**Background**

A robotics laboratory studies how people teach handling tasks by taking a robot by the hand. It needs a bench-top robot with a two-finger gripper that a person can push, turn and lead directly. It also has to do real pick-and-place work by itself. Two machines a year are needed.

**Goals**

- Move the gripper in all six directions. It must take a part while lying level and carry it while upright, a tilt of 90°.
- Carry 0.3 kg. The test part is a steel bar of 13 × 33 × 90 mm, standing on end.
- Grip anything from a thin card to a part 45 mm wide.
- Serve two set-down places on the machine, at least 350 mm apart. One full round, with the return, takes at most 7 s.
- Yield to a hand without a force sensor. A hand may push with 25 N on a finger, and with 50 N on a joint that carries the gripper, without breaking anything.
- Let the user restore each axis's zero by hand after the power has been off.

**Constraints**

- Indoor use on a laboratory bench, dry and clean.
- At rest, the machine and its drive electronics stand within 750 × 1,300 mm.
- Mass is at most 25 kg.
- The laboratory's cabinet supplies 48 V DC for the motors and 24 V DC for the logic. The robot may draw 1,730 W at most from the two together. The motion controller also stands in that cabinet.
- An emergency stop takes the torque off every motor. From the upright rest position, the gripper with its payload must then come down at no more than 0.4 m/s.

---

**What a guiding hand asks of the drives**

A hand feels friction and rotor inertia. A 10:1 gearbox would let me use smaller motors, but it multiplies rotor inertia by 100 and adds friction, so I would need a force sensor after all. I drive every axis directly with a bought flat outer-rotor motor, 90 mm across and 40 mm long, rated 1 N m with 3 N m at peak.

Direct drive rules out a serial arm. Three wrist motors of 0.98 kg at 370 mm would need 2.94 × 9.81 × 0.37 = 10.7 N m at the shoulder. The motors must stay near the base, which means a parallel robot.

**Nine motors below, none at the gripper**

Six motors would place the platform, and a seventh could ride on it to close the fingers. That motor would use up payload and need a cable across turning joints. Instead I use three equal legs with three motors each. Six freedoms place the platform and three are left inside it. Two of those move the fingers, and the third lets the controller choose a better posture.

In each leg a fixed motor swings a bracket. Two coaxial motors on the bracket face each other: one turns the 200 mm proximal link, the other a 60 mm crank. A 200 mm coupler carries the crank's angle to the distal link.

The fixed motors point outward from the hub. With their rear faces 29 mm from the middle, the rotor rims clear each other by about 6 mm. Their axes stand 70 mm above the hub plate because the connector tab hangs 63 mm below the axis.

**Links sized by the two tables**

The centres of the set-down discs are 411 mm apart. The longest stretch comes at the left table with the jaws open: about 376 mm from the right leg's motor crossing to its joint centre. Two 200 mm links with the elbow 10° short of straight reach 398 mm. Two 180 mm links would stop at 359 mm.

At 3 N m the crank puts 3/0.06 = 50 N into the coupler. With the elbow 10° from straight this rises to 50/sin 10° = 288 N. The 8 × 6 mm coupler buckles at π² × 69,000 × 144/200² = 2,450 N.

The proximal link carries the leg's side force in torsion, so its pocket is only 4 mm deep in 13 mm.

**Joints for a platform that lies down**

A common ball joint stops near 30°, far short of a 90° tilt. Each leg therefore ends in four pivots through one point: a fork that rolls, a brass cross in it, a loop on the cross, and a stem that rolls in the end block. Four pivots leave one freedom to spare, and a small spring takes it up by holding the loop square to the cross.

A 50 N push bends the stem's 3 mm spigot with 50 × 13.5 = 675 N mm, or 255 MPa. It is 42CrMo4, tempered to about 30 HRC, which yields near 700 MPa.

**Fingers driven through the side links**

Each end block hangs on two 30 mm side links. Their webs stop them at 30° each way. On two prongs the outer link carries a 26.5 mm finger crank, and an idler keeps the finger parallel. Each finger travels 25 mm, so the jaws open 50 mm. The pads meet with 1.5 mm still to go before each stop, so a thin card gets the full grip.

At a friction of 0.7 the bar needs 0.3 × 9.81/(2 × 0.7) = 2.1 N a pad. I expect the plain bushes to pass on about 65 % while closing. The motors therefore close with 4 N, which leaves 2.6 N.

**Balance, torque and bearings**

A brass sector of about 0.64 kg, with its centre some 38 mm behind the lift axis, takes up to 0.24 N m off that motor. A brass bar under the bracket works against the linkage above the swing axis.

| Axis | Need | Available |
|---|---|---|
| Swing, lift, reach | 0.96 N m at most when holding the bar (estimate) | 1 N m rated, 3 N m peak |

As a cross-check, 0.5 kg of payload and gripper shared by three legs at 376 mm gives 0.6 N m. The links' own weight, the grip and uneven sharing between the legs come on top.

The fixed motor's own bearings carry the leg. About 3.7 kg hangs 95 mm beyond the front bearing, and the bearings are 26 mm apart: 133 N at the rear and 169 N at the front. This saves an outer bearing, but a hand's push comes on top, and the motor's rating must be confirmed.

**Processes for two machines a year**

Nothing here repays a mould or die. The stand is sawn from 25 mm slotted 6063 profile. Hub, mounts, brackets and links are milled from 6061, with related bores in one set-up. Forks and loops are milled from 7075, and pins and spacers are turned.

Platform, side links, end blocks and fingers are printed in ABS and reamed where a pin, bush or bearing sits. Printed faces stray by about 0.2 mm, so each side-link and finger pivot is shimmed to 0.05 mm end play.

**Wiring and stopping**

No wire goes beyond the brackets. The moving motors' cables hang in slack loops to clips under the hub. Nine bought servo drives stand on a separate tray behind the robot.

A safety relay first makes the drives brake, then opens both safe-torque-off channels 0.5 s later. Three relay boards short the motor windings whenever the drives are off, so the falling arm brakes itself.

**Building, homing and service**

1. Screw the columns to their cross rails from below, square the stand, then fit the hub with its three motors.
2. Build each leg on the bench, slide it onto its motor shaft and tighten the cap on the shaft's flat.
3. Lower the finished gripper until its three sleeves hang by their lips on the distal links, then screw them on from outside. It comes off the same way.
4. Fit the tray and plug in.

The encoders are incremental. One 5 mm pin goes into a reamed hole at each axis in turn, and the axis is leaned against it by hand.

**Check against the brief**

- Six directions and 90° tilt: met by geometry at both tables. It is tight at the left one, where the right leg's lift reaches about 129° of 135° and the rear leg's swing about 76° of 80°. Tilt elsewhere is to be tested.
- 0.3 kg: to be tested. The estimated 0.96 N m leaves little below the rating, so it must be worked out again from weighed pieces, and the counterweights changed if it passes 1 N m. Slippery parts must be lighter, which the laboratory has yet to agree to.
- Card to 45 mm: met, 0 to 50 mm.
- Places 350 mm apart: met, 411 mm between the discs' centres and 392 mm between the bar's two places.
- Round in 7 s: planned at 6.15 s, to be tested.
- Yielding to a hand: 3 N m at 200 mm holds only 15 N, so a 50 N push moves a bent leg. A nearly straight leg resists more. How it feels is to be tested.
- 25 N and 50 N without damage: to be tested. The stem holds by calculation, but the printed pieces, above all the finger idlers, and the fixed motors' bearings are unproven. Their loads under these pushes have to be calculated first, and the idler's 5 mm arm thickened if ABS can't bear its share.
- Zero by hand: met, nine pin positions.
- Footprint: met, 676 × 1,165 mm of the 750 × 1,300 mm allowed.
- Dry, clean bench: suits the open drive boards and bare steel pins, which have no sealing.
- Mass: to be weighed. The estimate is 21.7 kg, before some 1.5 kg of cables.
- Supply: not shown. Three legs at 11.8 A and 48 V plus 31 W of logic make 1,730 W, with every motor at peak torque and full speed. That leaves nothing in hand, and windings 40 °C warmer would add 16 % to their 142 W each, some 200 W in all. The controller must therefore cap the nine drives' total draw, a function still to be written.
- Stop: missed, as the payload may not come down with the gripper. Every drive loses torque, and descent with payload is estimated at 0.3 m/s, to be tested. But the grip ends with the torque, so the part may drop and hurt a guiding hand. Before release, the jaws must get a spring that the motors can hold open within their rated 1 N m and that holds the bar without them, proven by stops with the bar upright, lying level and on the way between. Its place and force are still to be worked out, because the weight of the freed legs also reaches the jaws through the side links. The model doesn't have this spring yet.

design.py (build123d, millimetres) builds the pieces and their assembly, and ends with product, the parts list, where each made piece names the folder of its shop programs. Its other words: bodies: what moves as one, the first standing still; joins: how the copies of a body hold; joints: a tree, each at 0 in the pose drawn; stops: copies that meet at the end of a range; loops: pins that close a linkage; springs: their two ends; cables: drawn only; order: each copy with the way it comes from, and how far; show: about six seconds of the product at work; beside: lies by the product; yearly: how many are made in a year; spec: the ratings, loads, sizes and flows of such a product; drives: what moves each axis; tools: tool points with their payload; tolerances: datums, sizes and fits that matter, by piece. Part 1 of 4:

FILE: design.py
"""Backdrivable nine-motor hybrid parallel robot with a two-finger gripper, on its table stand."""

import math

from build123d import *


# ---------------------------------------------------------------- kinematics
LEG_ANGLES = (-30, 90, 210)  # right, rear and left leg
AXIS_Z = 273  # the fixed motors' axes above the table
CROSS_R = 160  # from the middle to where a leg's three motor axes cross
PROXIMAL_L = 200  # also the coupler
CRANK_L = 60  # also the distal link's tail
DISTAL_L = 200  # elbow to sphere centre
PIVOT_R = (21, 42)  # inner and outer pivot on each prong of the platform
SIDE_L = 30  # side links
SPHERE_R = 80  # sphere centres, along the end blocks
FINGER_CRANK_L, FINGER_TRAVEL = 26.5, 25  # the pads meet while each crank still has 1.5 to go to its stop
SIDE_SWING = 30  # side links, each way from square to their prong
PLATFORM_Z = 499
GRIP_ANGLE = 7
HOME_SWING, HOME_LIFT, HOME_REACH = -25, 80, 180  # where each axis of a leg meets the homing pin

# ---------------------------------------------------------------- fasteners
# thread: pitch, clearance hole, head diameter, key, counterbore (ISO 4762; the head is as high as the thread is wide)
THREADS = {1.6: (0.35, 1.8, 3, 1.5, 3.3), 3: (0.5, 3.4, 5.5, 2.5, 6), 4: (0.7, 4.5, 7, 3, 7.5), 5: (0.8, 5.5, 8.5, 4, 9), 6: (1, 6.6, 10, 5, 11)}
BUTTON_HEADS = {3: (5.7, 1.65, 2), 5: (9.5, 2.75, 3)}  # ISO 7380: diameter, height, key
LEAD = 0.3  # lead-in chamfer of fits
PRESS, FINE_PRESS = 0.03, 0.02  # interference in reamed holes: from 5 mm, and under
M4_SUNK, M4_DEEP = 4.5, 9  # counterbores and blind threads
SEAT = 0.01  # the seats of bearings and of the dowels' tight ends are this much under
SHIM = 0.5
RUN = 0.03  # reamers for holes in which a pin of stock size turns or slides are this much over

# ---------------------------------------------------------------- motor (flat outer-rotor type, 260 W)
MOTOR_D, MOTOR_L = 90, 40
MOTOR_BOSS_D, MOTOR_BOSS_T, MOTOR_FLANGE_T = 80, 5, 10
MOTOR_PILOT_D, MOTOR_PILOT_H = 32, 1.5
MOTOR_PCD, MOTOR_THREAD_DEPTH = 64, 8.5  # the motor's flange: three M5, depth
SHAFT_D, SHAFT_L = 10, 21.5
SHAFT_FLAT, SHAFT_FLAT_L = 4, 12.5  # from the axis, and from the shaft's end
SPACER_D, SPACER_BORE = 14, 10.1  # on each shaft, between the bearing's inner ring and the driven piece
MOTOR_BOARD_T, MOTOR_TAB_W, MOTOR_TAB_R = 1.6, 48, 63
CUP_L, CUP_WALL = 27.5, 2.5
STATOR_D, STATOR_L, STATOR_Z, STATOR_TEETH, MAGNETS = 78, 16, -25, 24, 22
MOTOR_BEARING = (10, 26, 8)
MOTOR_BEARING_Z = (-8, -34)
POWER_AT, RIBBON_AT = (11, -53), (-11, -53)  # sockets on the board's tab
POWER_SOCKET, RIBBON_SOCKET = (19, 11, 13), (20, 9, 9)
POWER_PLUG_H, RIBBON_PLUG_H = 10, 5  # what stands out of the sockets
POWER_PINS, RIBBON_PINS = (4.2, 5.5, 4, 2), (2.54, 2.54, 5, 2)  # pitches and counts
LATCH_W, LATCH_T, LATCH_BARB = 4, 1.2, 0.6
TAB_ANGLE = -60  # where the tabs of the moving motors point

# ---------------------------------------------------------------- stand
PROFILE, SLOT_W = 25, 6.2  # slotted profile 25 x 25, slot 6, core for M6
SLOT_LIP, SLOT_ROOM, SLOT_DEEP, PROFILE_WEB, PROFILE_CORE = 2.2, 14, 7.8, 1.6, 5
CROSS_RAIL_L, SIDE_RAIL_L = 626, 730
POST_L, POST_Y, POST_X = 318, 160, (-276, 256)
ANGLE_LEG, ANGLE_T, ANGLE_W, ANGLE_HOLE = 25, 3, 20, 15
NUT_L, NUT_W, NUT_T = 12, 11, 4  # slot nuts
END_THREAD = 20  # in the columns' cores
REST_DISC_D, REST_REACH, REST_ROOT_W, REST_TOP_T = 64, 80, 45, 5
REST_LEG_L, REST_LEG_T, REST_SCREWS, REST_SEAT = 145, 10, (-137, -123), 3

# ---------------------------------------------------------------- hub
HUB_R, HUB_T = 79, 18
MOUNT_W, MOUNT_T, MOUNT_H = 84, 10, 70
MOUNT_SCREWS, MOUNT_DOWELS, MOUNT_DOWEL_DEEP = (-32, 0, 32), (-16, 16), 9
HUB_TOP = AXIS_Z - MOUNT_H
COLUMN_L = HUB_TOP - HUB_T - PROFILE
COLUMN_R = 63
COLUMNS = [(COLUMN_R * math.cos(math.radians(a + 60)), COLUMN_R * math.sin(math.radians(a + 60))) for a in LEG_ANGLES]
CLIP_D, CLIP_W, CLIP_T, CLIP_BEND, CLIP_HOLE, CLIP_SCREW_X, CLIP_END = 13, 12, 1.4, 1, 5.3, 14.5, 20.5  # nylon P-clips under the hub
CLIP_LEGS, CLIP_AT, CLIP_THREAD_DEEP = 2 * CLIP_T + 0.2, (58, 12), 8.5
MOTOR_SEAT = 2.8  # metal under the heads of the motor screws

# ---------------------------------------------------------------- swinging bracket
BASE_W, BASE_T, BASE_TOP, SCALLOP_R, SCALLOP_Y = 66, 13, 25, 23, 29
CHEEK_R, CHEEK_T, CHEEK_L, CHEEK_KNEE, CHEEK_OUT = 39, 8, 67, 42, 31
CHEEK_SCREWS, CHEEK_DOWELS, CHEEK_SUNK, CHEEK_THREAD_DEEP, CHEEK_DOWEL_DEEP = (-30, 15), (-19, 4), 5, 9.5, 7
CAP_W, CAP_T, CAP_GAP, CAP_SCREWS, CAP_SUNK, CAP_THREAD_DEEP = 32, 9, 1, (-10, 10), 4.5, 12.5  # the cap presses on the shaft's flat
CAP_TOP, CAP_FLOOR = SHAFT_FLAT + CAP_T, SHAFT_FLAT - CAP_GAP
BAR_WEIGHT_H, BAR_WEIGHT_SCREWS = 22, (-14, 14)
# The homing pin stands in one reamed hole, down on the motor's flange, and the piece that is clamped on that motor's shaft is leaned against it:
# the bracket base at the mount (swing), the proximal link and the crank at their cheeks (lift and reach).
HOME_PIN, HOME_SWING_Y = (5, 30), -27  # and where it touches the base's flank
HOME_HOLE_D = HOME_PIN[0] + RUN

# ---------------------------------------------------------------- five-bar; sizes across the leg count from its middle plane
LINK_T, LINK_IN = 13, 9
LINK_OUT = LINK_IN + LINK_T
CLAMP_W, CLAMP_TAIL, CLAMP_NOSE, CLAMP_TAPER, PINCH_X, SLIT = 20, 16, 20, 3, -10, 1
PROXIMAL_W, ELBOW_BOSS_D, ELBOW_BOSS_L, BOSS_STEP = 16, 19, 22.5, 0.2
PROXIMAL_POCKET = (54, 186, 11, 4)  # from, to, width and depth; shallow, as the link carries the leg's side force in torsion
ARM_T, ARM_NOSE, ARM_TAIL, ARM_SUNK, ARM_LINK_SCREWS, ARM_WEIGHT_SCREWS = 7.5, 48, 58, 4.2, (14, 37), (-32, -49)
SECTOR_R, SECTOR_BORE_R, SECTOR_HALF, SECTOR_ROUND = 64, 22, 62, 8
SECTOR_HORN_R = 8  # level with the arm, the rim runs on to round ends
SECTOR_T = LINK_T + ARM_T
SECTOR_KEY_X = -14  # its inner corners are cut back to here, for the pinch screw and its key
CRANK_W = 13
LINK_SPACER_L, BASE_SPACER_L = CHEEK_OUT - LINK_OUT, CROSS_R - CHEEK_L - BASE_T - HUB_R + MOUNT_T
DISTAL_W, DISTAL_END, DISTAL_BOSS_D = 13, 157, 17
DISTAL_POCKETS, DISTAL_POCKET_W, DISTAL_POCKET_DEEP = ((-53, -9), (9, 132)), 9, 10.5
COUPLER_W, COUPLER_T, COUPLER_HEAD, COUPLER_GAP, COUPLER_LIP_D = 8, 6, 16, 1, 9.8
COUPLER_CAP_T, COUPLER_CAP_HOLE, COUPLER_SCREW_PITCH = 1, 10.2, 11
SPIGOT_L = 12  # of the pins, in crank and distal link
# bore, outside, width, and a flange's diameter and thickness
ELBOW_BEARING, COUPLER_BEARING, FORK_BEARING = (6, 13, 5, 15, 1.1), (5, 11, 5), (5, 11, 5, 12.5, 1)  # F686ZZ, 685 and F685ZZ
STEM_BEARING, TAIL_BEARING = (4, 9, 4), (3, 7, 3)  # 684 and 683
# DIN 471: thickness, groove diameter, groove width, lug height, back width, lug width, gap, plier hole
ELBOW_CLIP, COUPLER_CLIP = (0.7, 5.7, 0.8, 2.7, 1.3, 2.4, 1.5, 1.2), (0.6, 4.8, 0.7, 2.5, 1.1, 1.7, 0.8, 1)
PIVOT_CLIP, STEM_CLIP, E_GROOVE_W = (3.2, 7, 0.6), (2.3, 6, 0.6), 0.7  # DIN 6799: groove diameter, outside, thickness
CENTRE_DEEP = 1.3  # the elbow pin has a 60 degree centre hole
ELBOW_COLLAR_D, ELBOW_SHOULDER_D, COUPLER_SHOULDER_D, PIN_END = 12, 8, 6.8, 1

# ---------------------------------------------------------------- spherical joint
SLEEVE_D, SLEEVE_L, SLEEVE_AT, SLEEVE_SCREWS, SLEEVE_LIP, SLEEVE_SUNK = 16, 23, 147.5, (-4, 4), 1, 3
SLEEVE_RECESS_D = 13  # both bearings' flanges lie flush, each on its floor
FORK_SPACER_COLLAR = (10.5, 1.5)  # keeps each spacer in line until the screw is in
# Between the inner rings lie two spacers and a shim pack. The rings are 0 to 0.12 narrow, so their gap is measured in the sleeve, and the pack
# (0.4 to 0.75, in steps of 0.05) meets it within 0.025, half the pair's axial play: the screw's force goes past the balls.
FORK_SHIM = (5, 10)
FORK_R, FORK_GAP, FORK_T, FORK_BOW, FORK_NECK, FORK_TIP_R, FORK_TIP_Y = 20.5, 28, 11, 17, 40.5, 3.5, 17
FORK_BOSS_D, FORK_BOSS_H = 6.8, 0.5
FORK_TOOTH_X, FORK_TOOTH_H, FORK_TOOTH_T = -12, 4, 4
ROLL_SCREW, ROLL_NECK = (5, 25, 4, 8, 9, 4), (3, 2)  # shoulder, thread, head and neck, each with its length
ROLL_SEAT = 2.5  # centres the shoulder, which stops short of its floor and so lets the head clamp the inner rings
CROSS_W, CROSS_END_W, CROSS_PLAY, CROSS_PIN_D, CROSS_PIN_L, CROSS_HOLE_DEEP = 6, 5, 0.03, 2, 10, 7.5
CROSS_T, CROSS_LAND_D = 5.8, 5  # the bar; a land round the pin on each face fills the loop's eye
CROSS_LUG_X, CROSS_LUG_D, CROSS_LUG_T = -4, 2, 1
LOOP_L, LOOP_W, LOOP_T, LOOP_WALL, LOOP_REACH, LOOP_NECK = 23, 11, 6.5, 2.4, 14, 6
# A spring from the cross's lug to a peg in the loop's tail pulls the loop square to the cross, and so rolls the fork out of the way.
SPRING_WIRE, SPRING_D, SPRING_COILS, SPRING_FREE, SPRING_ROOM = 0.3, 2.7, 7, 5.7, 3.6
PEG_D, PEG_L, PEG_X = 1, 6, LOOP_WALL / 2 - LOOP_L / 2
SPRING_FROM, SPRING_TO = CROSS_LUG_X - PEG_D / 2, PEG_X - PEG_D / 2
STEM_COLLAR_D, STEM_COLLAR_T, STEM_SPIGOT_D, STEM_SPIGOT, STEM_CLIP_ROOM = 5.4, 0.5, 3, 4.2, 1.2
STEM_SPACER_L, STEM_SPACER_BORE, STEM_SPACER_FLANGE_T, STEM_SPACER_CONES = 9, 4.4, 1.5, (6.6, 5.4)
STEM_GROOVE_AT, STEM_GROOVE_D, STEM_GROOVE_W = 4.5, 5.8, 3.2

# ---------------------------------------------------------------- platform and gripper
PRONG_W, PRONG_T, PRONG_BLEND = 12, 9, 12
BUSH_D, BUSH_L, BUSH_FLANGE_D, BUSH_FLANGE_T = 5.5, 4, 9.5, 0.75
BUSH_SEAT_D, PRINT_LEAD = BUSH_D - PRESS, 0.5
PRINT_PLAY = 0.4  # end play of the pins in their printed pieces
SIDE_W, SIDE_PLATE_T, SIDE_WEB_W = 12.4, 4.5, 8
END_PLAY, PIVOT_SHIM = 0.05, (4, 8)  # printed faces stray by 0.2, so each pivot of the side links and the fingers is shimmed to this play
PRONG_H = PRONG_T / 2 + BUSH_FLANGE_T
SIDE_GAP, SIDE_FLOOR = 2 * PRONG_H + SHIM + END_PLAY, -PRONG_H - END_PLAY / 2
SIDE_SOLE, SIDE_H = SIDE_FLOOR - SIDE_PLATE_T, SIDE_FLOOR + SIDE_GAP + SIDE_PLATE_T
SIDE_WEB_X = (PRONG_W / 2 + SIDE_WEB_W / 2 * math.sin(math.radians(SIDE_SWING))) / math.cos(math.radians(SIDE_SWING))  # the web is the stop
PIVOT_D, PIVOT_HEAD_D, PIVOT_HEAD_T, PIVOT_HEAD_ROOM = 4, 6, 1, 7.5
SIDE_SEAT = SIDE_H - PIVOT_HEAD_T  # the heads lie flush
PIVOT_HOLE_D = PIVOT_D + RUN
CUBE, CUBE_L = 14, 12
SOCKET_D, SOCKET_L = 10, 6.5  # round the stem's tail bearing, behind the cube
INSERT_D, INSERT_L = 4, 3  # heat-set, for the M3 set screws
# Each finger crank is bonded onto its driving link's hexagon with epoxy, which fills the gap: 270 mm2 take 0.5 MPa at 25 N on the finger.
# The set screw passes through the hexagon's wall, and bears on the steel pin.
HEX_AF, HEX_TOP, HEX_GAP, HEX_HOLE_D = 9, 19, 0.1, 3.2
FINGER_HUB_D, FINGER_LEVEL, FINGER_ARM_W, FINGER_ARM_T, FINGER_SET_Z = 16, 30, 10, 9, 14.5
FINGER_SEAM_Z, FINGER_SEAM = 20, 0.5  # round the hub, under the arm
IDLER_W, IDLER_T, IDLER_POST_D = 10, 5, 7
IDLER_POST_H = FINGER_LEVEL - FINGER_ARM_T - SIDE_SEAT - PRINT_PLAY / 2
IDLER_TOP = FINGER_LEVEL - FINGER_ARM_T + IDLER_T + BUSH_FLANGE_T  # the long pins' heads bear here
FINGER_FOOT_W, FINGER_FOOT_T, FINGER_HEEL = 32, 9, 6
BLADE_W, BLADE_T, BLADE_H, BACK_W, BACK_T, BACK_H, RIB_T = 28, 8, 93, 24, 6, 42, 8
BLADE_ROUND, BACK_ROUND = 6, 10
FINGER_FACE, FINGER_EDGE_R = -22.5, 1.2  # the blade's face from the finger's outer pivot
PAD_T, PAD_H = 3, 27
PAD_TOE = 1  # the pads lean in by as much as play and grip splay the fingers
PAD_OUT = FINGER_TRAVEL - FINGER_CRANK_L * math.sin(math.radians(SIDE_SWING))  # a pad's face from the middle, with the cranks square
PAD_FACE, PAD_Z = PAD_OUT - PIVOT_R[1] * math.cos(math.radians(30)), BLADE_H - 0.5 - PAD_H / 2
IDLER_AT = ((PIVOT_R[0] - PIVOT_R[1]) * math.cos(math.radians(30)), (PIVOT_R[1] - PIVOT_R[0]) * math.sin(math.radians(30)))
FINGER_COLLAR_T, FINGER_SPIGOT, FINGER_PIN_DEEP, FINGER_VENT_D = 1.5, 10, 11, 1.5
FINGER_SOLE = FINGER_LEVEL + BUSH_FLANGE_T + FINGER_COLLAR_T

# ---------------------------------------------------------------- drive tray
TRAY_AT, TRAY_ANGLE = (-185, 390), 15
TRAY_W, TRAY_L, TRAY_T = 290, 340, 3
TRAY_RAIL_L, TRAY_RAIL_X, TRAY_RAIL_Y, TRAY_SCREW_X = 325, (-45, 0), (15, 325), (15, 240)
DRIVE_X, DRIVE_Y = (120, 180, 240), (75, 155, 235)
HOLDER_L, HOLDER_H, HOLDER_T, HOLDER_FOOT, HOLDER_FOOT_T, HOLDER_BOSS_H, HOLDER_SCREW_X, HOLDER_SCREW_Y = 68, 66, 4, 20, 5, 5, -12, (-22, 22)
DRIVE_L, DRIVE_H, DRIVE_T, DRIVE_Z, DRIVE_HOLES = 64, 56, 1.6, 36, ((-27, -22), (27, -22), (-27, 8), (27, 8))
DRIVE_PORTS = {"supply out": -27, "supply in": -20, "bus out": -11, "bus in": -4, "phases": 5, "Hall": 13, "encoder": 24}  # along its upper edge
BOARD_AT, BOARD_W, BOARD_L, BOARD_T, BOARD_CORNER, BOARD_HOLE_IN, BOARD_MID_HOLE = (42, 245), 64, 130, 1.6, 2, 4.5, (12, 4)
STANDOFF_D, STANDOFF_L = 4.2, 10  # self-clinching
BOARD_HOLES = [(i * (BOARD_W / 2 - BOARD_HOLE_IN), j * (BOARD_L / 2 - BOARD_HOLE_IN)) for j in (-1, 1) for i in (-1, 1)] + [BOARD_MID_HOLE]
TONGUE_X, TONGUE_L = 90, 125  # the tray runs on toward the stand, under the brake boards
BRAKE_Y, BRAKE_W, BRAKE_L, BRAKE_CHANNELS = -80, 46, 76, (-15, 0, 15)  # one board before each file of drives
BRAKE_MOTOR_Y, BRAKE_DRIVE_Y, BRAKE_SOCKET_H = -22.5, 22.5, 13  # the middles of its sockets
BRAKE_HOLES = [(i * (BRAKE_W / 2 - BOARD_HOLE_IN), j * (BRAKE_L / 2 - BOARD_HOLE_IN)) for j in (-1, 1) for i in (-1, 1)]
TERMINAL_PITCH, TERMINAL_WAYS, RELAY_PORT_AT, OUTLETS_AT = 5.08, 6, (-14, -58.5), [(25.5, y) for y in (-44, -12, 20)]  # first pins
TERMINAL_MID = TERMINAL_PITCH * (TERMINAL_WAYS - 1) / 2
RELAY_AT, RELAY_W, RELAY_L, RELAY_H, RELAY_STEP, RELAY_LUG, RELAY_LUG_T = (48, 105), 70, 90, 35, 15, 10, 5
RELAY_HOLES = [(s * (RELAY_W + RELAY_LUG) / 2, 0) for s in (-1, 1)]
HOME_PIN_AT = (75, TRAY_RAIL_Y[0])  # it is kept in the tray, where it stands in the front rail's slot
HARNESS_D, HARNESS_HALF, TIE_D, TIE_HOLE_D = 13, 2.2, 2.4, 4
PHASE_D, HALL_D, PAIR_D, PATCH_D, SUPPLY_D, STOP_LEAD_D = 6, 4.5, 2.5, 5, 6.5, 7
LANE_X, LANE_LOW, LANE_STEP, TRUNK_STEP, TRUNK_Y = 30, 5.4, 9, 17, (85, 185)  # the bundles beside the drives and along the stand
STOP_LEAD_X, AISLE_X, AISLE_END = BOARD_AT[0] + RELAY_PORT_AT[0] + TERMINAL_MID, BOARD_AT[0] + OUTLETS_AT[0][0] + 26, 325
# ties that hold the cables down on the tray: place, and the bundle's width and height
TRAY_TIES = [*[(x + LANE_X, TRAY_RAIL_Y[0], HARNESS_D, 3 * LANE_STEP) for x in DRIVE_X], (STOP_LEAD_X, 33, STOP_LEAD_D, STOP_LEAD_D), (AISLE_X, 302, SUPPLY_D, 3 * SUPPLY_D)]
STOP_AT, STOP_BOX, STOP_BOX_H, STOP_COLLAR_H, STOP_RISE, STOP_TRAVEL, STOP_ENTRY_Z, STOP_GLAND_L = (-230, -250), 68, 53, 11, 39, 5, 13.5, 24

UP = (Align.CENTER, Align.CENTER, Align.MIN)
DOWN = (Align.CENTER, Align.CENTER, Align.MAX)


def polar(r, angle):
    return r * math.cos(math.radians(angle)), r * math.sin(math.radians(angle))


MOUNT_HOLES = [polar(MOTOR_PCD / 2, a) for a in (90, 210, 330)]
CHEEK_HOLES = [polar(MOTOR_PCD / 2, TAB_ANGLE + a) for a in (60, 180, 300)]
COUPLER_SCREWS = [(x + i * COUPLER_SCREW_PITCH / 2, j * COUPLER_SCREW_PITCH / 2) for x in (0, PROXIMAL_L) for i in (-1, 1) for j in (-1, 1)]
CHEEK_MID = CHEEK_OUT - CHEEK_T / 2
CLIP_SCREWS = [tuple((Rot(0, 0, a) * Pos(CLIP_AT[0], s * (CLIP_AT[1] + CLIP_SCREW_X))).position)[:2] for a in LEG_ANGLES for s in (-1, 1)]


def on_mounts(offsets):
    """Places on the hub plate under the middle planes of the three mounts."""
    return [tuple((Rot(0, 0, a) * Pos(HUB_R - MOUNT_T / 2, y)).position)[:2] for a in LEG_ANGLES for y in offsets]


def home_hole(width, angle):
    """The homing pin's place in a cheek: it touches the middle of the lower taper of a link of that width, which stands at that angle."""
    flank = Pos(CLAMP_NOSE + CLAMP_TAPER * (CLAMP_W - width) / 2, -(CLAMP_W + width) / 4) * Rot(0, 0, math.degrees(math.atan2(1, 2 * CLAMP_TAPER)))
    return tuple((Rot(0, 0, angle) * flank * Pos(0, -HOME_PIN[0] / 2)).position)[:2]


LINK_CHEEK_HOME, CRANK_CHEEK_HOME = home_hole(PROXIMAL_W, HOME_LIFT), home_hole(CRANK_W, HOME_REACH - 180)
MOUNT_HOME = tuple((Rot(0, 0, HOME_SWING) * Pos((BASE_W + HOME_PIN[0]) / 2, HOME_SWING_Y)).position)[:2]


# ================================================================ holes
def turned(*outline):
    """A solid of revolution about z from its outline (radius, z)."""
    with BuildPart() as body:
        with BuildSketch(Plane.XZ) as section:
            Polygon(*outline, align=None)
        revolve(section.sketch, Axis.Z)
    return body.part


def drill_point(d):
    return d / 2 / math.tan(math.radians(59))


def cut(tool, places, into):
    """Takes a hole, drawn down from z = 0, out of the piece at each place, going the way `into`."""
    with Locations(*[Plane(origin=p, z_dir=-Vector(into)).location for p in places]):
        add(tool, mode=Mode.SUBTRACT)


def plain_holes(d, depth, places, into=(0, 0, -1)):
    cut(turned((0, 0), (d / 2, 0), (d / 2, -depth), (0, -depth)), places, into)


def fit_holes(d, depth, places, into=(0, 0, -1), blind=False):
    """Reamed or bored holes with a lead-in; a blind one is drilled 1.5 deeper, a little under size."""
    mouth = [(0, 0), (d / 2 + LEAD, 0), (d / 2, -LEAD), (d / 2, -depth)]
    pilot = round(d - 0.2, 1)
    foot = [(pilot / 2, -depth), (pilot / 2, -depth - 1.5), (0, -depth - 1.5 - drill_point(pilot))] if blind else [(0, -depth)]
    cut(turned(*mouth, *foot), places, into)


def bearing_bores(d, depth, places):
    """Through bores with a lead-in at both ends."""
    cut(turned((0, 0), (d / 2 + LEAD, 0), (d / 2, -LEAD), (d / 2, LEAD - depth), (d / 2 + LEAD, -depth), (0, -depth)), places, (0, 0, -1))


def tapped_holes(d, depth, places, into=(0, 0, -1)):
    """Blind threads, drilled three pitches deeper."""
    pitch = THREADS[d][0]
    core, deep = d - pitch, depth + 3 * pitch
    cut(turned((0, 0), (d / 2, 0), (d / 2, -depth), (core / 2, -depth), (core / 2, -deep), (0, -deep - drill_point(core))), places, into)


def screw_holes(d, depth, sunk, places, into=(0, 0, -1)):
    """Clearance holes with a counterbore for a cap screw."""
    hole, head = THREADS[d][1] / 2, THREADS[d][4] / 2
    cut(turned((0, 0), (head, 0), (head, -sunk), (hole, -sunk), (hole, -depth), (0, -depth)), places, into)


def at_z(points, z):
    return [(x, y, z) for x, y in points]


def corners(sketch, test):
    return [v for v in sketch.vertices() if test(v)]


# ================================================================ stand
def profile_slot():
    """One slot of the profile, opening toward +y."""
    face, floor = PROFILE / 2, PROFILE / 2 - SLOT_DEEP
    half = [(SLOT_W / 2, face), (SLOT_W / 2, face - SLOT_LIP), (SLOT_ROOM / 2, face - SLOT_LIP), (SLOT_ROOM / 2, SLOT_ROOM / 2 + PROFILE_WEB), (floor - PROFILE_WEB, floor)]
    return [(-x, y) for x, y in half] + half[::-1]


def profile(length):
    """Slotted profile along z, from 0."""
    with BuildPart() as bar:
        with BuildSketch():
            RectangleRounded(PROFILE, PROFILE, 1.5)
            with PolarLocations(0, 4):
                Polygon(*profile_slot(), align=None, mode=Mode.SUBTRACT)
            Circle(PROFILE_CORE / 2, mode=Mode.SUBTRACT)
        extrude(amount=length)
    return bar.part


def make_side_rail():
    return profile(SIDE_RAIL_L)


def make_rear_rail():
    return profile(CROSS_RAIL_L)


def make_post():
    return profile(POST_L)


def make_tray_rail():
    return profile(TRAY_RAIL_L)


FRONT_RAIL_HOLES = [CROSS_RAIL_L / 2 + COLUMNS[2][0]]
MIDDLE_RAIL_HOLES = [CROSS_RAIL_L / 2 + x for x, _ in COLUMNS[:2]]
RAIL_SUNK = SLOT_DEEP + 0.5


def column_rail(holes):
    with BuildPart() as rail:
        add(profile(CROSS_RAIL_L))
        screw_holes(6, PROFILE, RAIL_SUNK, [(0, -PROFILE / 2, z) for z in holes], (0, 1, 0))  # the columns' screws go in from below
    return rail.part


def make_front_rail():
    return column_rail(FRONT_RAIL_HOLES)


def make_middle_rail():
    return column_rail(MIDDLE_RAIL_HOLES)


def make_column():
    with BuildPart() as column:
        add(profile(COLUMN_L))
        plain_holes(6, END_THREAD, [(0, 0, COLUMN_L)])
        plain_holes(6, END_THREAD, [(0, 0, 0)], (0, 0, 1))
    return column.part


def make_corner_angle():
    with BuildPart() as angle:
        with BuildSketch():
            Rectangle(ANGLE_LEG, ANGLE_T, align=Align.MIN)
            Rectangle(ANGLE_T, ANGLE_LEG, align=Align.MIN)
        extrude(amount=ANGLE_W / 2, both=True)
        plain_holes(THREADS[5][1], ANGLE_T, [(ANGLE_HOLE, 0, 0)], (0, 1, 0))
        plain_holes(THREADS[5][1], ANGLE_T, [(0, ANGLE_HOLE, 0)], (1, 0, 0))
    return angle.part


def make_rest_table():
    """Its top is z = 0, and its leg lies against the post at x = 0."""
    with BuildPart() as table:
        with BuildSketch() as top:
            Rectangle(REST_REACH - REST_DISC_D / 2, REST_ROOT_W, align=(Align.MIN, Align.CENTER))
            with Locations((REST_REACH - REST_DISC_D / 2, 0)):
                Circle(REST_DISC_D / 2)
            fillet(corners(top, lambda v: 1 < v.X < REST_REACH - 1 and abs(v.Y) > 1), 25)
            fillet(corners(top, lambda v: v.X < 1), 5)
        extrude(amount=-REST_TOP_T)
        with BuildSketch(Plane.XZ) as leg:
            Polygon((0, -REST_LEG_L), (REST_LEG_T, -REST_LEG_L), (REST_LEG_T, -REST_TOP_T), (REST_LEG_T + 14, -REST_TOP_T), (REST_LEG_T + 14, 0), (0, 0), align=None)
            fillet(corners(leg, lambda v: v.X == REST_LEG_T and v.Y == -REST_TOP_T), 10)
        extrude(amount=PROFILE / 2, both=True)
        plain_holes(10.5, REST_LEG_T - REST_SEAT, [(REST_LEG_T, 0, z) for z in REST_SCREWS], (-1, 0, 0))
        plain_holes(THREADS[5][1], REST_SEAT, [(0, 0, z) for z in REST_SCREWS], (1, 0, 0))
    return table.part


# ================================================================ hub
def make_hub_plate():
    with BuildPart() as hub:
        with BuildSketch() as outline:
            Polygon(*[tuple((Rot(0, 0, a) * Pos(HUB_R, side * MOUNT_W / 2)).position)[:2] for a in LEG_ANGLES for side in (-1, 1)], align=None)
            fillet(outline.vertices(), 1)
        extrude(amount=HUB_T)
        plain_holes(THREADS[6][1], HUB_T, at_z(COLUMNS, HUB_T))
        screw_holes(4, HUB_T, M4_SUNK, at_z(on_mounts(MOUNT_SCREWS), 0), (0, 0, 1))
        fit_holes(4 + RUN, MOUNT_DOWEL_DEEP, at_z(on_mounts(MOUNT_DOWELS), HUB_T), blind=True)
        tapped_holes(5, CLIP_THREAD_DEEP, at_z(CLIP_SCREWS, 0), (0, 0, 1))
    return hub.part


def make_motor_mount():
    """The motor seats on z = 0; y is up."""
    with BuildPart() as mount:
        with BuildSketch():
            Circle(MOUNT_W / 2)
            Rectangle(MOUNT_W, MOUNT_H, align=(Align.CENTER, Align.MAX))
        extrude(amount=MOUNT_T)
        fit_holes(MOTOR_PILOT_D, MOUNT_T, [(0, 0, 0)], (0, 0, 1))
        screw_holes(5, MOUNT_T, MOUNT_T - MOTOR_SEAT, at_z(MOUNT_HOLES, MOUNT_T))
        tapped_holes(4, M4_DEEP, [(x, -MOUNT_H, MOUNT_T / 2) for x in MOUNT_SCREWS], (0, 1, 0))
        fit_holes(4 - SEAT, MOUNT_DOWEL_DEEP, [(x, -MOUNT_H, MOUNT_T / 2) for x in MOUNT_DOWELS], (0, 1, 0), blind=True)
        bearing_bores(HOME_HOLE_D, MOUNT_T, [(*MOUNT_HOME, MOUNT_T)])
    return mount.part


def shaft_spacer(length):
    r, bore = SPACER_D / 2, SPACER_BORE / 2
    return turned((bore + LEAD, 0), (r, 0), (r, length), (bore + LEAD, length), (bore, length - LEAD), (bore, LEAD))


def make_bracket_spacer():
    return shaft_spacer(BASE_SPACER_L)


def make_link_spacer():
    return shaft_spacer(LINK_SPACER_L)


# ================================================================ swinging bracket
def make_bracket_base():
    """z runs out along the fixed motor's shaft, y is up; the cheeks stand on z = BASE_T."""
    with BuildPart() as base:
        with BuildSketch() as outline:
            with Locations((0, -CHEEK_R)):
                Rectangle(BASE_W, CHEEK_R + BASE_TOP, align=(Align.CENTER, Align.MIN))
            with Locations((0, SCALLOP_Y)):
                Circle(SCALLOP_R, mode=Mode.SUBTRACT)
            with Locations((0, CAP_FLOOR)):
                Rectangle(CAP_W + 0.4, BASE_TOP, align=(Align.CENTER, Align.MIN), mode=Mode.SUBTRACT)
            fillet(corners(outline, lambda v: abs(v.Y - CAP_FLOOR) < 0.1), 3.2)
            fillet(corners(outline, lambda v: v.Y > BASE_TOP - 1), 2)
            with Locations((0, BASE_TOP / 2)):
                SlotCenterToCenter(BASE_TOP, SHAFT_D, rotation=90, mode=Mode.SUBTRACT)
        extrude(amount=BASE_T)
        chamfer([e for e in base.edges().group_by(Axis.Z)[0] if math.hypot(e.center().X, e.center().Y) < SHAFT_D / 2 + 1], LEAD)
        screw_holes(4, BASE_T, CHEEK_SUNK, [(s * CHEEK_MID, y, 0) for s in (-1, 1) for y in CHEEK_SCREWS], (0, 0, 1))
        fit_holes(3 - SEAT, CHEEK_DOWEL_DEEP, [(s * CHEEK_MID, y, BASE_T) for s in (-1, 1) for y in CHEEK_DOWELS], blind=True)
        tapped_holes(5, CAP_THREAD_DEEP, [(x, CAP_FLOOR, BASE_T / 2) for x in CAP_SCREWS], (0, -1, 0))
        tapped_holes(4, M4_DEEP, [(x, -CHEEK_R, BASE_T / 2) for x in BAR_WEIGHT_SCREWS], (0, 1, 0))
    return base.part


def make_clamp_cap():
    with BuildPart() as cap:
        with BuildSketch() as outline:
            with Locations((0, SHAFT_FLAT)):
                Rectangle(CAP_W, CAP_T, align=(Align.CENTER, Align.MIN))
            fillet(corners(outline, lambda v: v.Y < CAP_TOP - 1), 2.5)
        extrude(amount=BASE_T)
        screw_holes(5, CAP_T, CAP_SUNK, [(x, CAP_TOP, BASE_T / 2) for x in CAP_SCREWS], (0, -1, 0))
    return cap.part


def cheek_plate(home):
    """The motor seats on z = 0, and the plate lies below; `home` is the place of the homing pin's hole."""
    with BuildPart() as cheek:
        with BuildSketch() as outline:
            Circle(CHEEK_R)
            Polygon((0, -CHEEK_R), (0, CHEEK_R), (-CHEEK_KNEE, CHEEK_R), (-CHEEK_L, BASE_TOP), (-CHEEK_L, -CHEEK_R), align=None)
            fillet(corners(outline, lambda v: abs(v.X + CHEEK_KNEE) < 0.1), 10)
        extrude(amount=-CHEEK_T)
        fit_holes(MOTOR_PILOT_D, CHEEK_T, [(0, 0, 0)])
        screw_holes(5, CHEEK_T, CHEEK_T - MOTOR_SEAT, at_z(CHEEK_HOLES, -CHEEK_T), (0, 0, 1))
        tapped_holes(4, CHEEK_THREAD_DEEP, [(-CHEEK_L, y, -CHEEK_T / 2) for y in CHEEK_SCREWS], (1, 0, 0))
        fit_holes(3 + RUN, CHEEK_DOWEL_DEEP, [(-CHEEK_L, y, -CHEEK_T / 2) for y in CHEEK_DOWELS], (1, 0, 0), blind=True)
        bearing_bores(HOME_HOLE_D, CHEEK_T, [(*home, 0)])
    return cheek.part


def make_link_cheek():
    return cheek_plate(LINK_CHEEK_HOME)


def make_crank_cheek():
    with BuildPart() as cheek:
        add(cheek_plate(CRANK_CHEEK_HOME))
        mirror(about=Plane.XY, mode=Mode.REPLACE)
    return cheek.part


def make_bar_weight():
    """Lies against the bracket base with y = 0."""
    with BuildPart() as weight:
        with BuildSketch():
            with Locations((0, -BAR_WEIGHT_H / 2)):
                SlotOverall(BASE_W, BAR_WEIGHT_H)
        extrude(amount=BASE_T)
        screw_holes(4, BAR_WEIGHT_H, M4_SUNK, [(x, -BAR_WEIGHT_H, BASE_T / 2) for x in BAR_WEIGHT_SCREWS], (0, 1, 0))
    return weight.part


# ================================================================ five-bar
def clamp_root(width):
    """The widened end of a link of that width, round a motor shaft."""
    with BuildSketch() as root:
        half, run = CLAMP_W / 2, CLAMP_NOSE + CLAMP_TAPER * (CLAMP_W - width)
        Polygon((-CLAMP_TAIL, -half), (CLAMP_NOSE, -half), (run, -width / 2), (run, width / 2), (CLAMP_NOSE, half), (-CLAMP_TAIL, half), align=None)
        fillet(corners(root, lambda v: v.X < 0), 2)
    return root.sketch


def shaft_clamp():
    """Slit, pinch screw hole, and the thread of the set screw that clocks it on the shaft's flat, of a link that lies from z = 0 to LINK_T."""
    with Locations((-CLAMP_TAIL / 2, 0, 0)):
        Box(CLAMP_TAIL, SLIT, LINK_T, align=UP, mode=Mode.SUBTRACT)
    plain_holes(THREADS[4][1], CLAMP_W / 2, [(PINCH_X, CLAMP_W / 2, LINK_T / 2)], (0, -1, 0))
    plain_holes(4, CLAMP_W / 2, [(PINCH_X, 0, LINK_T / 2), (0, CLAMP_W / 2, LINK_T / 2)], (0, -1, 0))


def proximal_outline():
    with BuildSketch() as outline:
        Rectangle(PROXIMAL_L, PROXIMAL_W, align=(Align.MIN, Align.CENTER))
        add(clamp_root(PROXIMAL_W))
        with Locations((PROXIMAL_L, 0)):
            Circle(ELBOW_BOSS_D / 2)
        fillet(corners(outline, lambda v: 0 < v.X < PROXIMAL_L), 6)
    return outline.sketch


def make_proximal_link():
    """z = 0 is its inner face, with the pocket; the elbow's boss stands out there."""
    start, end, width, depth = PROXIMAL_POCKET
    with BuildPart() as link:
        extrude(proximal_outline(), amount=LINK_T)
        with Locations((PROXIMAL_L, 0)):
            Cylinder(ELBOW_BOSS_D / 2 - BOSS_STEP, ELBOW_BOSS_L - LINK_T, align=DOWN)
        with BuildSketch():
            with Locations(((start + end) / 2, 0)):
                SlotOverall(end - start, width)
        extrude(amount=depth, mode=Mode.SUBTRACT)
        fit_holes(SHAFT_D, LINK_T, [(0, 0, LINK_T)])
        shaft_clamp()
        bearing_bores(ELBOW_BEARING[1] - SEAT, ELBOW_BOSS_L, [(PROXIMAL_L, 0, LINK_T)])
        plain_holes(4, LINK_T, [(x, 0, LINK_T) for x in ARM_LINK_SCREWS])
    return link.part


def make_weight_arm():
    with BuildPart() as arm:
        with BuildSketch() as outline:
            with Locations((ARM_NOSE, 0)):
                Rectangle(ARM_NOSE + ARM_TAIL, PROXIMAL_W, align=(Align.MAX, Align.CENTER))
            fillet(corners(outline, lambda v: v.X < 0), 6)
        extrude(amount=ARM_T)
        screw_holes(4, ARM_T, ARM_SUNK, [(x, 0, 0) for x in ARM_LINK_SCREWS + ARM_WEIGHT_SCREWS], (0, 0, 1))
    return arm.part


def arm_seat():
    with BuildSketch() as seat:
        RectangleRounded(ARM_TAIL + 0.5, PROXIMAL_W + 0.2, 6, align=(Align.MAX, Align.CENTER))
    return seat.sketch


def sector_outline(horns):
    with BuildSketch() as outline:
        Circle(SECTOR_R)
        Circle(SECTOR_BORE_R, mode=Mode.SUBTRACT)
        Polygon((0, 0), *[polar(3 * SECTOR_R, 180 + a) for a in (-SECTOR_HALF, 0, SECTOR_HALF)], align=None, mode=Mode.INTERSECT)
        with Locations((SECTOR_KEY_X, 0)):
            Rectangle(SECTOR_R, 2 * SECTOR_R, align=(Align.MIN, Align.CENTER), mode=Mode.SUBTRACT)
        fillet(corners(outline, lambda v: v.X > SECTOR_KEY_X - 0.1), 2)
        if horns:
            with Locations(*[polar(SECTOR_R - SECTOR_HORN_R, 180 + a) for a in (-SECTOR_HALF, SECTOR_HALF)]):
                Circle(SECTOR_HORN_R)
            fillet(corners(outline, lambda v: abs(math.hypot(v.X, v.Y) - SECTOR_R + 2 * SECTOR_HORN_R) < 0.1), SECTOR_ROUND)
        else:
            fillet(corners(outline, lambda v: abs(v.Y) > SECTOR_R / 2), SECTOR_ROUND)
    return outline.sketch


def make_sector_weight():
    """Centred on the motor axis, toward -x; the arm lies in its face z = 0."""
    with BuildPart() as weight:
        extrude(sector_outline(False), amount=SECTOR_T)
        extrude(sector_outline(True), amount=ARM_T)
        extrude(arm_seat(), amount=ARM_T, mode=Mode.SUBTRACT)
        plain_holes(4, LINK_T, [(x, 0, SECTOR_T) for x in ARM_WEIGHT_SCREWS])
    return weight.part


def crank_outline():
    with BuildSketch() as outline:
        with Locations((CRANK_L / 2, 0)):
            SlotCenterToCenter(CRANK_L, CRANK_W)
        add(clamp_root(CRANK_W))
        fillet(corners(outline, lambda v: 0 < v.X < CRANK_L - 1), 6)
    return outline.sketch


def make_crank():
    """z = 0 is its outer face; the pin stands on the other."""
    with BuildPart() as crank:
        extrude(crank_outline(), amount=LINK_T)
        fit_holes(SHAFT_D, LINK_T, [(0, 0, 0)], (0, 0, 1))
        shaft_clamp()
        fit_holes(COUPLER_BEARING[0], LINK_T, [(CRANK_L, 0, LINK_T)])
    return crank.part


def make_distal_link():
    """The elbow is its origin; z = 0 is its outer face, with the pockets."""
    with BuildPart() as link:
        with BuildSketch() as outline:
            with Locations((-CRANK_L, 0)):
                Rectangle(CRANK_L + DISTAL_END, DISTAL_W, align=(Align.MIN, Align.CENTER))
                Circle(DISTAL_W / 2)
            Circle(DISTAL_BOSS_D / 2)
            fillet(corners(outline, lambda v: abs(v.X) < DISTAL_BOSS_D / 2), 6)
        extrude(amount=LINK_T)
        with BuildSketch():
            for start, end in DISTAL_POCKETS:
                with Locations(((start + end) / 2, 0)):
                    SlotOverall(end - start, DISTAL_POCKET_W)
        extrude(amount=DISTAL_POCKET_DEEP, mode=Mode.SUBTRACT)
        fit_holes(ELBOW_BEARING[0], LINK_T, [(0, 0, LINK_T)])
        fit_holes(COUPLER_BEARING[0], LINK_T, [(-CRANK_L, 0, LINK_T)])
        screw_holes(3, LINK_T, SLEEVE_SUNK, [(SLEEVE_AT + x, 0, 0) for x in SLEEVE_SCREWS], (0, 0, 1))
    return link.part


def make_coupler():
    ends = [(0, 0), (PROXIMAL_L, 0)]
    with BuildPart() as coupler:
        with BuildSketch() as outline:
            Rectangle(PROXIMAL_L, COUPLER_W, align=(Align.MIN, Align.CENTER))
            with Locations(*ends):
                RectangleRounded(COUPLER_HEAD, COUPLER_HEAD, 1.5)
            fillet(corners(outline, lambda v: abs(v.Y) < COUPLER_W / 2 + 0.1), 2)
        extrude(amount=COUPLER_T)
        fit_holes(COUPLER_BEARING[1], COUPLER_BEARING[2], at_z(ends, COUPLER_T))
        plain_holes(COUPLER_LIP_D, COUPLER_T, at_z(ends, COUPLER_T))
        plain_holes(1.6, COUPLER_T, at_z(COUPLER_SCREWS, COUPLER_T))
    return coupler.part


def make_bearing_cap():
    with BuildPart() as cap:
        with BuildSketch():
            RectangleRounded(COUPLER_HEAD, COUPLER_HEAD, 1.5)
            Circle(COUPLER_CAP_HOLE / 2, mode=Mode.SUBTRACT)
            with Locations(*COUPLER_SCREWS[:4]):
                Circle(THREADS[1.6][1] / 2, mode=Mode.SUBTRACT)
        extrude(amount=COUPLER_CAP_T)
    return cap.part


# along each pin, from the face of the link that it is pressed into
ELBOW_SEAT = LINK_IN + LINK_OUT - ELBOW_BOSS_L - ELBOW_BEARING[4]
ELBOW_GROOVE = LINK_IN + LINK_OUT + ELBOW_BEARING[4]
COUPLER_SEAT = COUPLER_GAP + COUPLER_T - COUPLER_BEARING[2]
COUPLER_GROOVE = COUPLER_GAP + COUPLER_T
ELBOW_COLLAR = [(ELBOW_COLLAR_D / 2, 0), (ELBOW_COLLAR_D / 2, ELBOW_SEAT - 1), (ELBOW_SHOULDER_D / 2, ELBOW_SEAT - 1), (ELBOW_SHOULDER_D / 2, ELBOW_SEAT)]
COUPLER_COLLAR = [(COUPLER_SHOULDER_D / 2, 0), (COUPLER_SHOULDER_D / 2, COUPLER_SEAT)]


def pivot_pin(d, collar, groove, clip, centre=0):
    """A spigot below z = 0, the collar's outline, a journal and a circlip groove."""
    spigot, r, top = (d + PRESS) / 2, d / 2, groove + clip[2] + PIN_END
    return turned((0, -SPIGOT_L), (spigot - LEAD, -SPIGOT_L), (spigot, LEAD - SPIGOT_L), (spigot, 0), *collar, (r, collar[-1][1]), (r, groove), (clip[1] / 2, groove),
                  (clip[1] / 2, groove + clip[2]), (r, groove + clip[2]), (r, top - LEAD), (r - LEAD, top), *[(centre * math.tan(math.radians(30)), top)] * bool(centre), (0, top - centre))


def make_elbow_pin():
    return pivot_pin(ELBOW_BEARING[0], ELBOW_COLLAR, ELBOW_GROOVE, ELBOW_CLIP, CENTRE_DEEP)


def make_coupler_pin():
    return pivot_pin(COUPLER_BEARING[0], COUPLER_COLLAR, COUPLER_GROOVE, COUPLER_CLIP)


# ================================================================ spherical joint
def sleeve_outline():
    with BuildSketch() as outline:
        Circle(SLEEVE_D / 2)
        Rectangle(SLEEVE_D, LINK_IN + SLEEVE_LIP, align=(Align.CENTER, Align.MAX))
    return outline.sketch


SLEEVE_RECESS = FORK_BEARING[4]
FORK_SPACER_L, FORK_SPACER_BORE = (SLEEVE_L - SHIM) / 2 - FORK_BEARING[2], FORK_BEARING[0] + 0.1


def make_sleeve():
    """Its axis is z; the distal link lies toward -y, and the lip toward -x rests on the link's upper edge."""
    with BuildPart() as sleeve:
        extrude(sleeve_outline(), amount=SLEEVE_L / 2, both=True)
        with Locations((-DISTAL_W / 2, -LINK_IN)):
            Box(SLEEVE_D, SLEEVE_LIP, SLEEVE_L, align=(Align.MIN, Align.MAX, Align.CENTER), mode=Mode.SUBTRACT)
        for side in (1, -1):
            plain_holes(SLEEVE_RECESS_D, SLEEVE_RECESS, [(0, 0, side * SLEEVE_L / 2)], (0, 0, -side))
        bearing_bores(FORK_BEARING[1] - SEAT, SLEEVE_L - 2 * SLEEVE_RECESS, [(0, 0, SLEEVE_L / 2 - SLEEVE_RECESS)])
        plain_holes(3, LINK_IN, [(0, -LINK_IN, z) for z in SLEEVE_SCREWS], (0, 1, 0))
    return sleeve.part


def make_fork_spacer():
    """Its collar lies on the shims at z = 0, and its other end on an inner ring."""
    with BuildPart() as spacer:
        Cylinder(FORK_BOSS_D / 2, FORK_SPACER_L, align=UP)
        Cylinder(FORK_SPACER_COLLAR[0] / 2, FORK_SPACER_COLLAR[1], align=UP)
        bearing_bores(FORK_SPACER_BORE, FORK_SPACER_L, [(0, 0, FORK_SPACER_L)])
    return spacer.part


def fork_outline(teeth):
    """The fork seen on its flat side; the sphere centre is the origin and the neck points to -x."""
    with BuildSketch() as outline:
        with Locations((-FORK_BOW, 0)):
            Circle(FORK_R)
        Polygon((-FORK_BOW, -FORK_R), (-FORK_BOW / 2, -FORK_R), (-FORK_TIP_R, -FORK_TIP_Y), (FORK_TIP_R, -FORK_TIP_Y), (FORK_TIP_R, FORK_TIP_Y), (-FORK_TIP_R, FORK_TIP_Y), (-FORK_BOW / 2, FORK_R), (-FORK_BOW, FORK_R), align=None)
        with Locations((-FORK_NECK, 0)):
            Rectangle(FORK_NECK - FORK_BOW, SLEEVE_D, align=(Align.MIN, Align.CENTER))
        fillet(corners(outline, lambda v: -FORK_NECK + 1 < v.X < -FORK_BOW - 1), 3.5)
        fillet(corners(outline, lambda v: abs(v.X + FORK_BOW / 2) < 0.1), 12)
        fillet(corners(outline, lambda v: abs(v.X + FORK_TIP_R) < 0.1), 3.5)
        SlotCenterToCenter(2 * FORK_BOW, FORK_GAP, mode=Mode.SUBTRACT)
        if teeth:
            for side in (1, -1):
                with Locations(Location((FORK_TOOTH_X, side * FORK_GAP / 2, 0), (0, 0, 90 + side * 90))):
                    Polygon((-3, -1), (3, -1), (3, 0), (0.5, FORK_TOOTH_H), (-0.5, FORK_TOOTH_H), (-3, 0), align=None)
            fillet(corners(outline, lambda v: abs(abs(v.X - FORK_TOOTH_X) - 3) < 0.01 and abs(abs(v.Y) - FORK_GAP / 2) < 0.01), 2)
    return outline.sketch


def fork_side():
    """The fork seen along its pins: the arms narrow to round tips."""
    with BuildSketch() as side:
        with BuildLine():
            Polyline((-FORK_BOW, FORK_T / 2), (-FORK_NECK - 1, FORK_T / 2), (-FORK_NECK - 1, -FORK_T / 2), (-FORK_BOW, -FORK_T / 2))
            reach = math.hypot(FORK_BOW, FORK_T / 2)
            touch = polar(FORK_TIP_R, 180 - math.degrees(math.atan2(FORK_T / 2, FORK_BOW) + math.acos(FORK_TIP_R / reach)))
            Line((-FORK_BOW, -FORK_T / 2), (touch[0], -touch[1]))
            ThreePointArc((touch[0], -touch[1]), (FORK_TIP_R, 0), touch)
            Line(touch, (-FORK_BOW, FORK_T / 2))
        make_face()
    return side.sketch

def make_fork():
    neck = -FORK_NECK - FORK_BOSS_H
    with BuildPart() as fork:
        extrude(fork_outline(False), amount=FORK_T / 2, both=True)
        extrude(fork_outline(True), amount=FORK_TOOTH_T / 2, both=True)
        extrude(Plane.XZ * fork_side(), amount=FORK_R + 1, both=True, mode=Mode.INTERSECT)
        with Locations(Plane.YZ.offset(neck)):
            Cylinder(FORK_BOSS_D / 2, FORK_BOSS_H, align=UP)  # bears on the bearing's inner ring
        fit_holes(ROLL_SCREW[0], ROLL_SEAT, [(neck, 0, 0)], (1, 0, 0))
        plain_holes(ROLL_SCREW[2], FORK_NECK - FORK_BOW, [(neck, 0, 0)], (1, 0, 0))
        for side in (1, -1):
            fit_holes(CROSS_PIN_D - FINE_PRESS, FORK_TIP_Y, [(0, side * FORK_TIP_Y, 0)], (0, -side, 0))
    return fork.part


CROSS_L, CROSS_H = FORK_GAP - 2 * CROSS_PLAY, LOOP_W - 2 * LOOP_WALL - 2 * CROSS_PLAY


def cross_outline(lug):
    half = [(CROSS_END_W / 2, -CROSS_L / 2), (CROSS_W / 2, -CROSS_L / 4), (CROSS_W / 2, CROSS_L / 4), (CROSS_END_W / 2, CROSS_L / 2)]
    with BuildSketch() as outline:
        Polygon(*half, *[(-x, -y) for x, y in half], align=None)
        chamfer(corners(outline, lambda v: abs(v.Y) > CROSS_L / 2 - 1), LEAD)
        if lug:
            with Locations((CROSS_LUG_X / 2, 0)):
                SlotCenterToCenter(-CROSS_LUG_X, CROSS_LUG_D)
    return outline.sketch


def make_cross():
    """A bar along y, between the fork's tips; the loop's pin runs along z, and the spring's lug points to -x."""
    with BuildPart() as cross:
        extrude(cross_outline(False), amount=CROSS_T / 2, both=True)
        Cylinder(CROSS_LAND_D / 2, CROSS_H)
        extrude(cross_outline(True), amount=CROSS_LUG_T / 2, both=True)
        plain_holes(PEG_D, CROSS_LUG_T, [(CROSS_LUG_X, 0, CROSS_LUG_T / 2)])
        fit_holes(CROSS_PIN_D + RUN, CROSS_H, [(0, 0, CROSS_H / 2)])
        r = (CROSS_PIN_D + RUN) / 2
        seat = turned((0, 0), (r + LEAD, 0), (r, -LEAD), (r, -CROSS_HOLE_DEEP), (0, -CROSS_HOLE_DEEP - drill_point(CROSS_PIN_D)))
        for side in (1, -1):
            cut(seat, [(0, side * CROSS_L / 2, 0)], (0, -side, 0))
    return cross.part


LOOP_END = LOOP_REACH - STEM_COLLAR_T


def loop_outline():
    with BuildSketch() as outline:
        SlotOverall(LOOP_L, LOOP_W)
        Rectangle(LOOP_END, LOOP_NECK, align=(Align.MIN, Align.CENTER))
        fillet(corners(outline, lambda v: LOOP_L / 2 - 2 < v.X < LOOP_L / 2), 2)
    return outline.sketch


def loop_eye():
    with BuildSketch() as eye:
        SlotOverall(LOOP_L - 2 * LOOP_WALL, LOOP_W - 2 * LOOP_WALL)
    return eye.sketch


def make_loop():
    """The cross passes along y; the stem goes on along +x."""
    with BuildPart() as loop:
        extrude(Plane.XZ * loop_outline(), amount=LOOP_T / 2, both=True)
        extrude(Plane.XZ * loop_eye(), amount=LOOP_T / 2, both=True, mode=Mode.SUBTRACT)
        fit_holes(STEM_HOLE_D, LOOP_END, [(LOOP_END, 0, 0)], (-1, 0, 0))
        fit_holes(CROSS_PIN_D - FINE_PRESS, LOOP_W, [(0, 0, LOOP_W / 2)])
        plain_holes(SPRING_ROOM, LOOP_L / 2, [(-LOOP_L / 2, 0, 0)], (1, 0, 0))
        plain_holes(PEG_D, LOOP_T, [(PEG_X, LOOP_T / 2, 0)], (0, -1, 0))
    return loop.part


SPRING_L = SPRING_FROM - SPRING_TO


def make_loop_spring():
    with BuildPart() as spring:
        Cylinder(SPRING_D / 2, SPRING_L, align=UP)
        Hole(SPRING_D / 2 - SPRING_WIRE)
    return spring.part


# along the stem, from the end block's face
TAIL_AT = STEM_BEARING[2] + STEM_SPACER_L
STEM_L = TAIL_AT + TAIL_BEARING[2]
STEM_STEP, STEM_TOP, STEM_TIP = TAIL_AT - LEAD, STEM_L + E_GROOVE_W + PIN_END, -STEM_COLLAR_T - STEM_SPIGOT
STEM_HOLE_D = STEM_SPIGOT_D - FINE_PRESS


def make_loop_stem():
    """Pressed into the loop up to its collar while it is still bare; both bearings then slide on from the tail, and a clip keeps them."""
    spigot, collar, front, tail, groove = (d / 2 for d in (STEM_SPIGOT_D, STEM_COLLAR_D, STEM_BEARING[0], TAIL_BEARING[0], STEM_CLIP[0]))
    return turned((0, STEM_TIP), (spigot - LEAD, STEM_TIP), (spigot, STEM_TIP + LEAD), (spigot, -STEM_COLLAR_T), (collar, -STEM_COLLAR_T), (collar, 0), (front, 0), (front, STEM_STEP - LEAD), (front - LEAD, STEM_STEP),
                  (tail, STEM_STEP), (tail, STEM_L), (groove, STEM_L), (groove, STEM_L + E_GROOVE_W), (tail, STEM_L + E_GROOVE_W), (tail, STEM_TOP - LEAD), (tail - LEAD, STEM_TOP), (0, STEM_TOP))


STEM_SPACER_D, STEM_SPACER_FLANGE_D = TAIL_BEARING[1] - 0.05, STEM_BEARING[1] - 0.05
STEM_GROOVE = (STEM_GROOVE_AT - STEM_GROOVE_W / 2, STEM_GROOVE_AT + STEM_GROOVE_W / 2)


def make_stem_spacer():
    """Lies between the outer rings, with its flange on the end block's shoulder; the set screw's tip stands in its groove and so keeps the stem in."""
    r, flange, groove, bore, front, rear = (d / 2 for d in (STEM_SPACER_D, STEM_SPACER_FLANGE_D, STEM_GROOVE_D, STEM_SPACER_BORE, *STEM_SPACER_CONES))
    (low, high), top = STEM_GROOVE, STEM_SPACER_L
    return turned((front, 0), (flange, 0), (flange, STEM_SPACER_FLANGE_T), (r, STEM_SPACER_FLANGE_T), (r, low), (groove, low), (groove, high), (r, high), (r, top), (rear, top), (bore, top - rear + bore), (bore, front - bore))


# ================================================================ platform and gripper
PLATFORM_PIVOTS = [polar(r, a) for a in LEG_ANGLES for r in PIVOT_R]


def make_platform_frame():
    with BuildPart() as frame:
        with BuildSketch() as outline:
            with PolarLocations(PIVOT_R[1] / 2, 3, start_angle=LEG_ANGLES[0]):
                SlotCenterToCenter(PIVOT_R[1], PRONG_W)
            fillet(corners(outline, lambda v: math.hypot(v.X, v.Y) < PRONG_W), PRONG_BLEND)
        extrude(amount=PRONG_T / 2, both=True)
        chamfer(frame.edges().filter_by(Plane.XY), 0.6)
        bearing_bores(BUSH_SEAT_D, PRONG_T, at_z(PLATFORM_PIVOTS, PRONG_T / 2))
    return frame.part


def forked_link():
    """Two plates and the web between them, from the frame's pivot along +x, in the platform's heights."""
    with BuildPart() as link:
        with BuildSketch(Plane.XY.offset(SIDE_FLOOR + SIDE_GAP), Plane.XY.offset(SIDE_SOLE)):
            with Locations((SIDE_L / 2, 0)):
                SlotCenterToCenter(SIDE_L, SIDE_W)
        extrude(amount=SIDE_PLATE_T)
        chamfer([e for e in link.edges().filter_by(Plane.XY) if SIDE_SOLE + 1 < e.center().Z < SIDE_H - 1], PRINT_LEAD)
        fillet(link.edges().group_by(Axis.Z)[0] + link.edges().group_by(Axis.Z)[-1], 0.8)
        with Locations((SIDE_L / 2, 0, SIDE_FLOOR)):
            Box(SIDE_L - 2 * SIDE_WEB_X, SIDE_WEB_W, SIDE_GAP, align=UP)
    return link.part


def pin_holes(x, top):
    """Through both plates of a forked link, with a lead-in on each."""
    fit_holes(PIVOT_HOLE_D, top, [(x, 0, top)])
    fit_holes(PIVOT_HOLE_D, SIDE_PLATE_T, [(x, 0, SIDE_FLOOR)])


def sunk_pin_holes(x):
    plain_holes(PIVOT_HEAD_ROOM, PIVOT_HEAD_T, [(x, 0, SIDE_H)])
    pin_holes(x, SIDE_SEAT)


def make_side_link():
    with BuildPart() as link:
        add(forked_link())
        sunk_pin_holes(0)
        sunk_pin_holes(SIDE_L)
    return link.part


HANDS = (0, 2)  # the right and the left prong carry the fingers
HEX_HOLES = [180 - LEG_ANGLES[i] for i in HANDS]  # toward the set screw; both hands use the same link


def make_driving_link():
    with BuildPart() as link:
        add(forked_link())
        with BuildSketch(Plane.XY.offset(SIDE_H)):
            RegularPolygon(HEX_AF / 2, 6, major_radius=False)
        extrude(amount=HEX_TOP - SIDE_H)
        chamfer(link.edges().group_by(Axis.Z)[-1], PRINT_LEAD)
        pin_holes(0, HEX_TOP)
        sunk_pin_holes(SIDE_L)
        for angle in HEX_HOLES:
            plain_holes(HEX_HOLE_D, HEX_AF / 2, [(*polar(HEX_AF / 2, angle), FINGER_SET_Z)], (*polar(-1, angle), 0))
    return link.part


CUBE_FACE = SPHERE_R - LOOP_REACH
BLOCK_SET_X, BLOCK_SHOULDER = CUBE_FACE - STEM_BEARING[2] - STEM_GROOVE_AT, STEM_BEARING[2] + STEM_SPACER_FLANGE_T
